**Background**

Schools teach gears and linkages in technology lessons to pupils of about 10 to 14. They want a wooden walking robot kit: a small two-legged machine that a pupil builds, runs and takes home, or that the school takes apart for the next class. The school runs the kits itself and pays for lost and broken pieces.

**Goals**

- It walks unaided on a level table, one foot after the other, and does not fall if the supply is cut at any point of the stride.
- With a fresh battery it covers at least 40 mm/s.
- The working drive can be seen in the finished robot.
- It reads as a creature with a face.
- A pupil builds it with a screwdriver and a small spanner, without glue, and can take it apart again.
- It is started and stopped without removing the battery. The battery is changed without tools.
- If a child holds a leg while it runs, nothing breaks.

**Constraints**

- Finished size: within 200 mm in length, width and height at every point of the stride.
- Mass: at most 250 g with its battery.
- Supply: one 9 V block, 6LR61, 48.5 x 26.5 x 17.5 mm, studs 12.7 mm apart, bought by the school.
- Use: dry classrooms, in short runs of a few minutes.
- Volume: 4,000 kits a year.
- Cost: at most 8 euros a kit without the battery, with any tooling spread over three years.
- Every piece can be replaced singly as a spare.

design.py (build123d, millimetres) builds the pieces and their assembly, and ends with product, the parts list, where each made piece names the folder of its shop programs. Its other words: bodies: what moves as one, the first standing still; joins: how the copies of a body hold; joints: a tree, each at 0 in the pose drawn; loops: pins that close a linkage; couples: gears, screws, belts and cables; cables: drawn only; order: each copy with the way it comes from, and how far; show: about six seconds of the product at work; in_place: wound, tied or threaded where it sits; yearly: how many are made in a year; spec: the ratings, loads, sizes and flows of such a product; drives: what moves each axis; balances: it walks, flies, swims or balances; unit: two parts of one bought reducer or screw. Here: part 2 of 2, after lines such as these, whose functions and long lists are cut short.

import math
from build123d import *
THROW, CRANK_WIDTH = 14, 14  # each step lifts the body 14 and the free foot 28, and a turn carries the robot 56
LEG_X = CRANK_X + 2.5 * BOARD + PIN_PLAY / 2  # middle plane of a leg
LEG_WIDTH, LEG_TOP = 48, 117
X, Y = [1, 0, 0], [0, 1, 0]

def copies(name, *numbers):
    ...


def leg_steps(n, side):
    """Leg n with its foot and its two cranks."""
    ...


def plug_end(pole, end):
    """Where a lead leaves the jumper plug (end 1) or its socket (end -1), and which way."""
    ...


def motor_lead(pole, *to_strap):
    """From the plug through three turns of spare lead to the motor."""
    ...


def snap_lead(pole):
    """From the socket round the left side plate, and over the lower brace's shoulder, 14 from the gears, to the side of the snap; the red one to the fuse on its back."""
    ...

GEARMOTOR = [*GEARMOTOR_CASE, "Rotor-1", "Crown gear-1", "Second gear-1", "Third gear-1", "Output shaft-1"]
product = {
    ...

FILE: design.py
    # The resettable fuse on the snap's back carries walking, 0.17 A, and trips on a stall, 0.49 A or more with a fresh battery.
    # Red goes to the upper tag, black to the lower. There is no board, sensor or switch: pulling the plug out of its socket stops the robot.
    "cables": [
        snap_lead(1), snap_lead(-1),
        motor_lead(1, ((-35, 54, 76), (0.2, -1, -1)), ((-32, 46, 72), (1, -0.8, 0))),
        motor_lead(-1, ((-36, 52, 87), (0.2, -1, 0.4)), ((-32, 42, 91), (1, -0.8, 0))),
    ],
    "order": [
        {"put": ["Side plate-1"]},
        {"put": ["Top plate-1", "Bottom plate-1"], "from": X, "travel": 15},
        {"put": GEARMOTOR, "from": X, "travel": 75},
        {"put": copies("Motor screw", 1, 2), "from": [-1, 0, 0], "travel": 35},
        {"put": copies("Motor nut", 1, 2), "from": X, "travel": 50},
        {"put": ["Pinion-1"], "from": X, "travel": 45},
        *({"group": f"shaft {n}", "steps": [{"put": [f"Shaft-{n}"]}, {"put": [f"Gear-{n}"], "from": [-1, 0, 0], "travel": 45}]} for n in (1, 2)),
        {"put": ["@shaft 1"], "from": X, "travel": 80},  # each gear with its timing rib toward the pinion
        {"put": ["@shaft 2"], "from": X, "travel": 80},
        {"put": ["Side plate-2"], "from": X, "travel": 20},
        {"put": copies("Spacer", 1, 2), "from": [-1, 0, 0], "travel": 15},
        {"put": copies("Spacer", 3, 4), "from": X, "travel": 15},
        {"group": "left leg", "steps": leg_steps(1, -1)},
        {"put": ["@left leg"], "from": [-1, 0, 0], "travel": 70},  # both cranks are started on the tips; turned upright, each is clicked home through the leg's window
        {"group": "right leg", "steps": leg_steps(2, 1)},
        {"put": ["@right leg"], "from": X, "travel": 70},
        {"group": "supply", "steps": [{"put": ["Battery-1"]}, {"put": ["Battery snap-1"], "from": [-1, 0, 0], "travel": 10}]},
        {"put": ["@supply"], "from": Y, "travel": 80},
        {"put": copies("Brace", 1, 2), "from": Y, "travel": 40},
        {"put": ["Battery strap-1"], "in_place": "threaded"},  # with the strap open, the lower brace and then the battery slide out to the rear
        {"put": copies("Jaw", 1, 2), "from": [0, -1, 0], "travel": 20},
        {"put": copies("Eye", 1, 2), "from": [0, 0, 1], "travel": 15},
        {"group": "plug", "steps": [{"put": ["Jumper socket-1"]}, {"put": ["Jumper plug-1"], "from": list(plug_end(1, 1)[1]), "travel": 15}]},
        {"put": ["@plug"], "from": Y, "travel": 30},
    ],
    "show": [{"move": {"lower shaft": angle}, "seconds": 2, "steady": True} for angle in (180, 0, 180)],
    "spec": {"grams": 205, "volts": 9, "size": [160, 164, 166],
             "loads": [{"on": "Leg-1", "newtons": 16, "way": [0, 0, -1], "at": [-LEG_X, THROW, LEG_TOP]}]},  # the stalled motor's 0.22 N m against a held leg
}
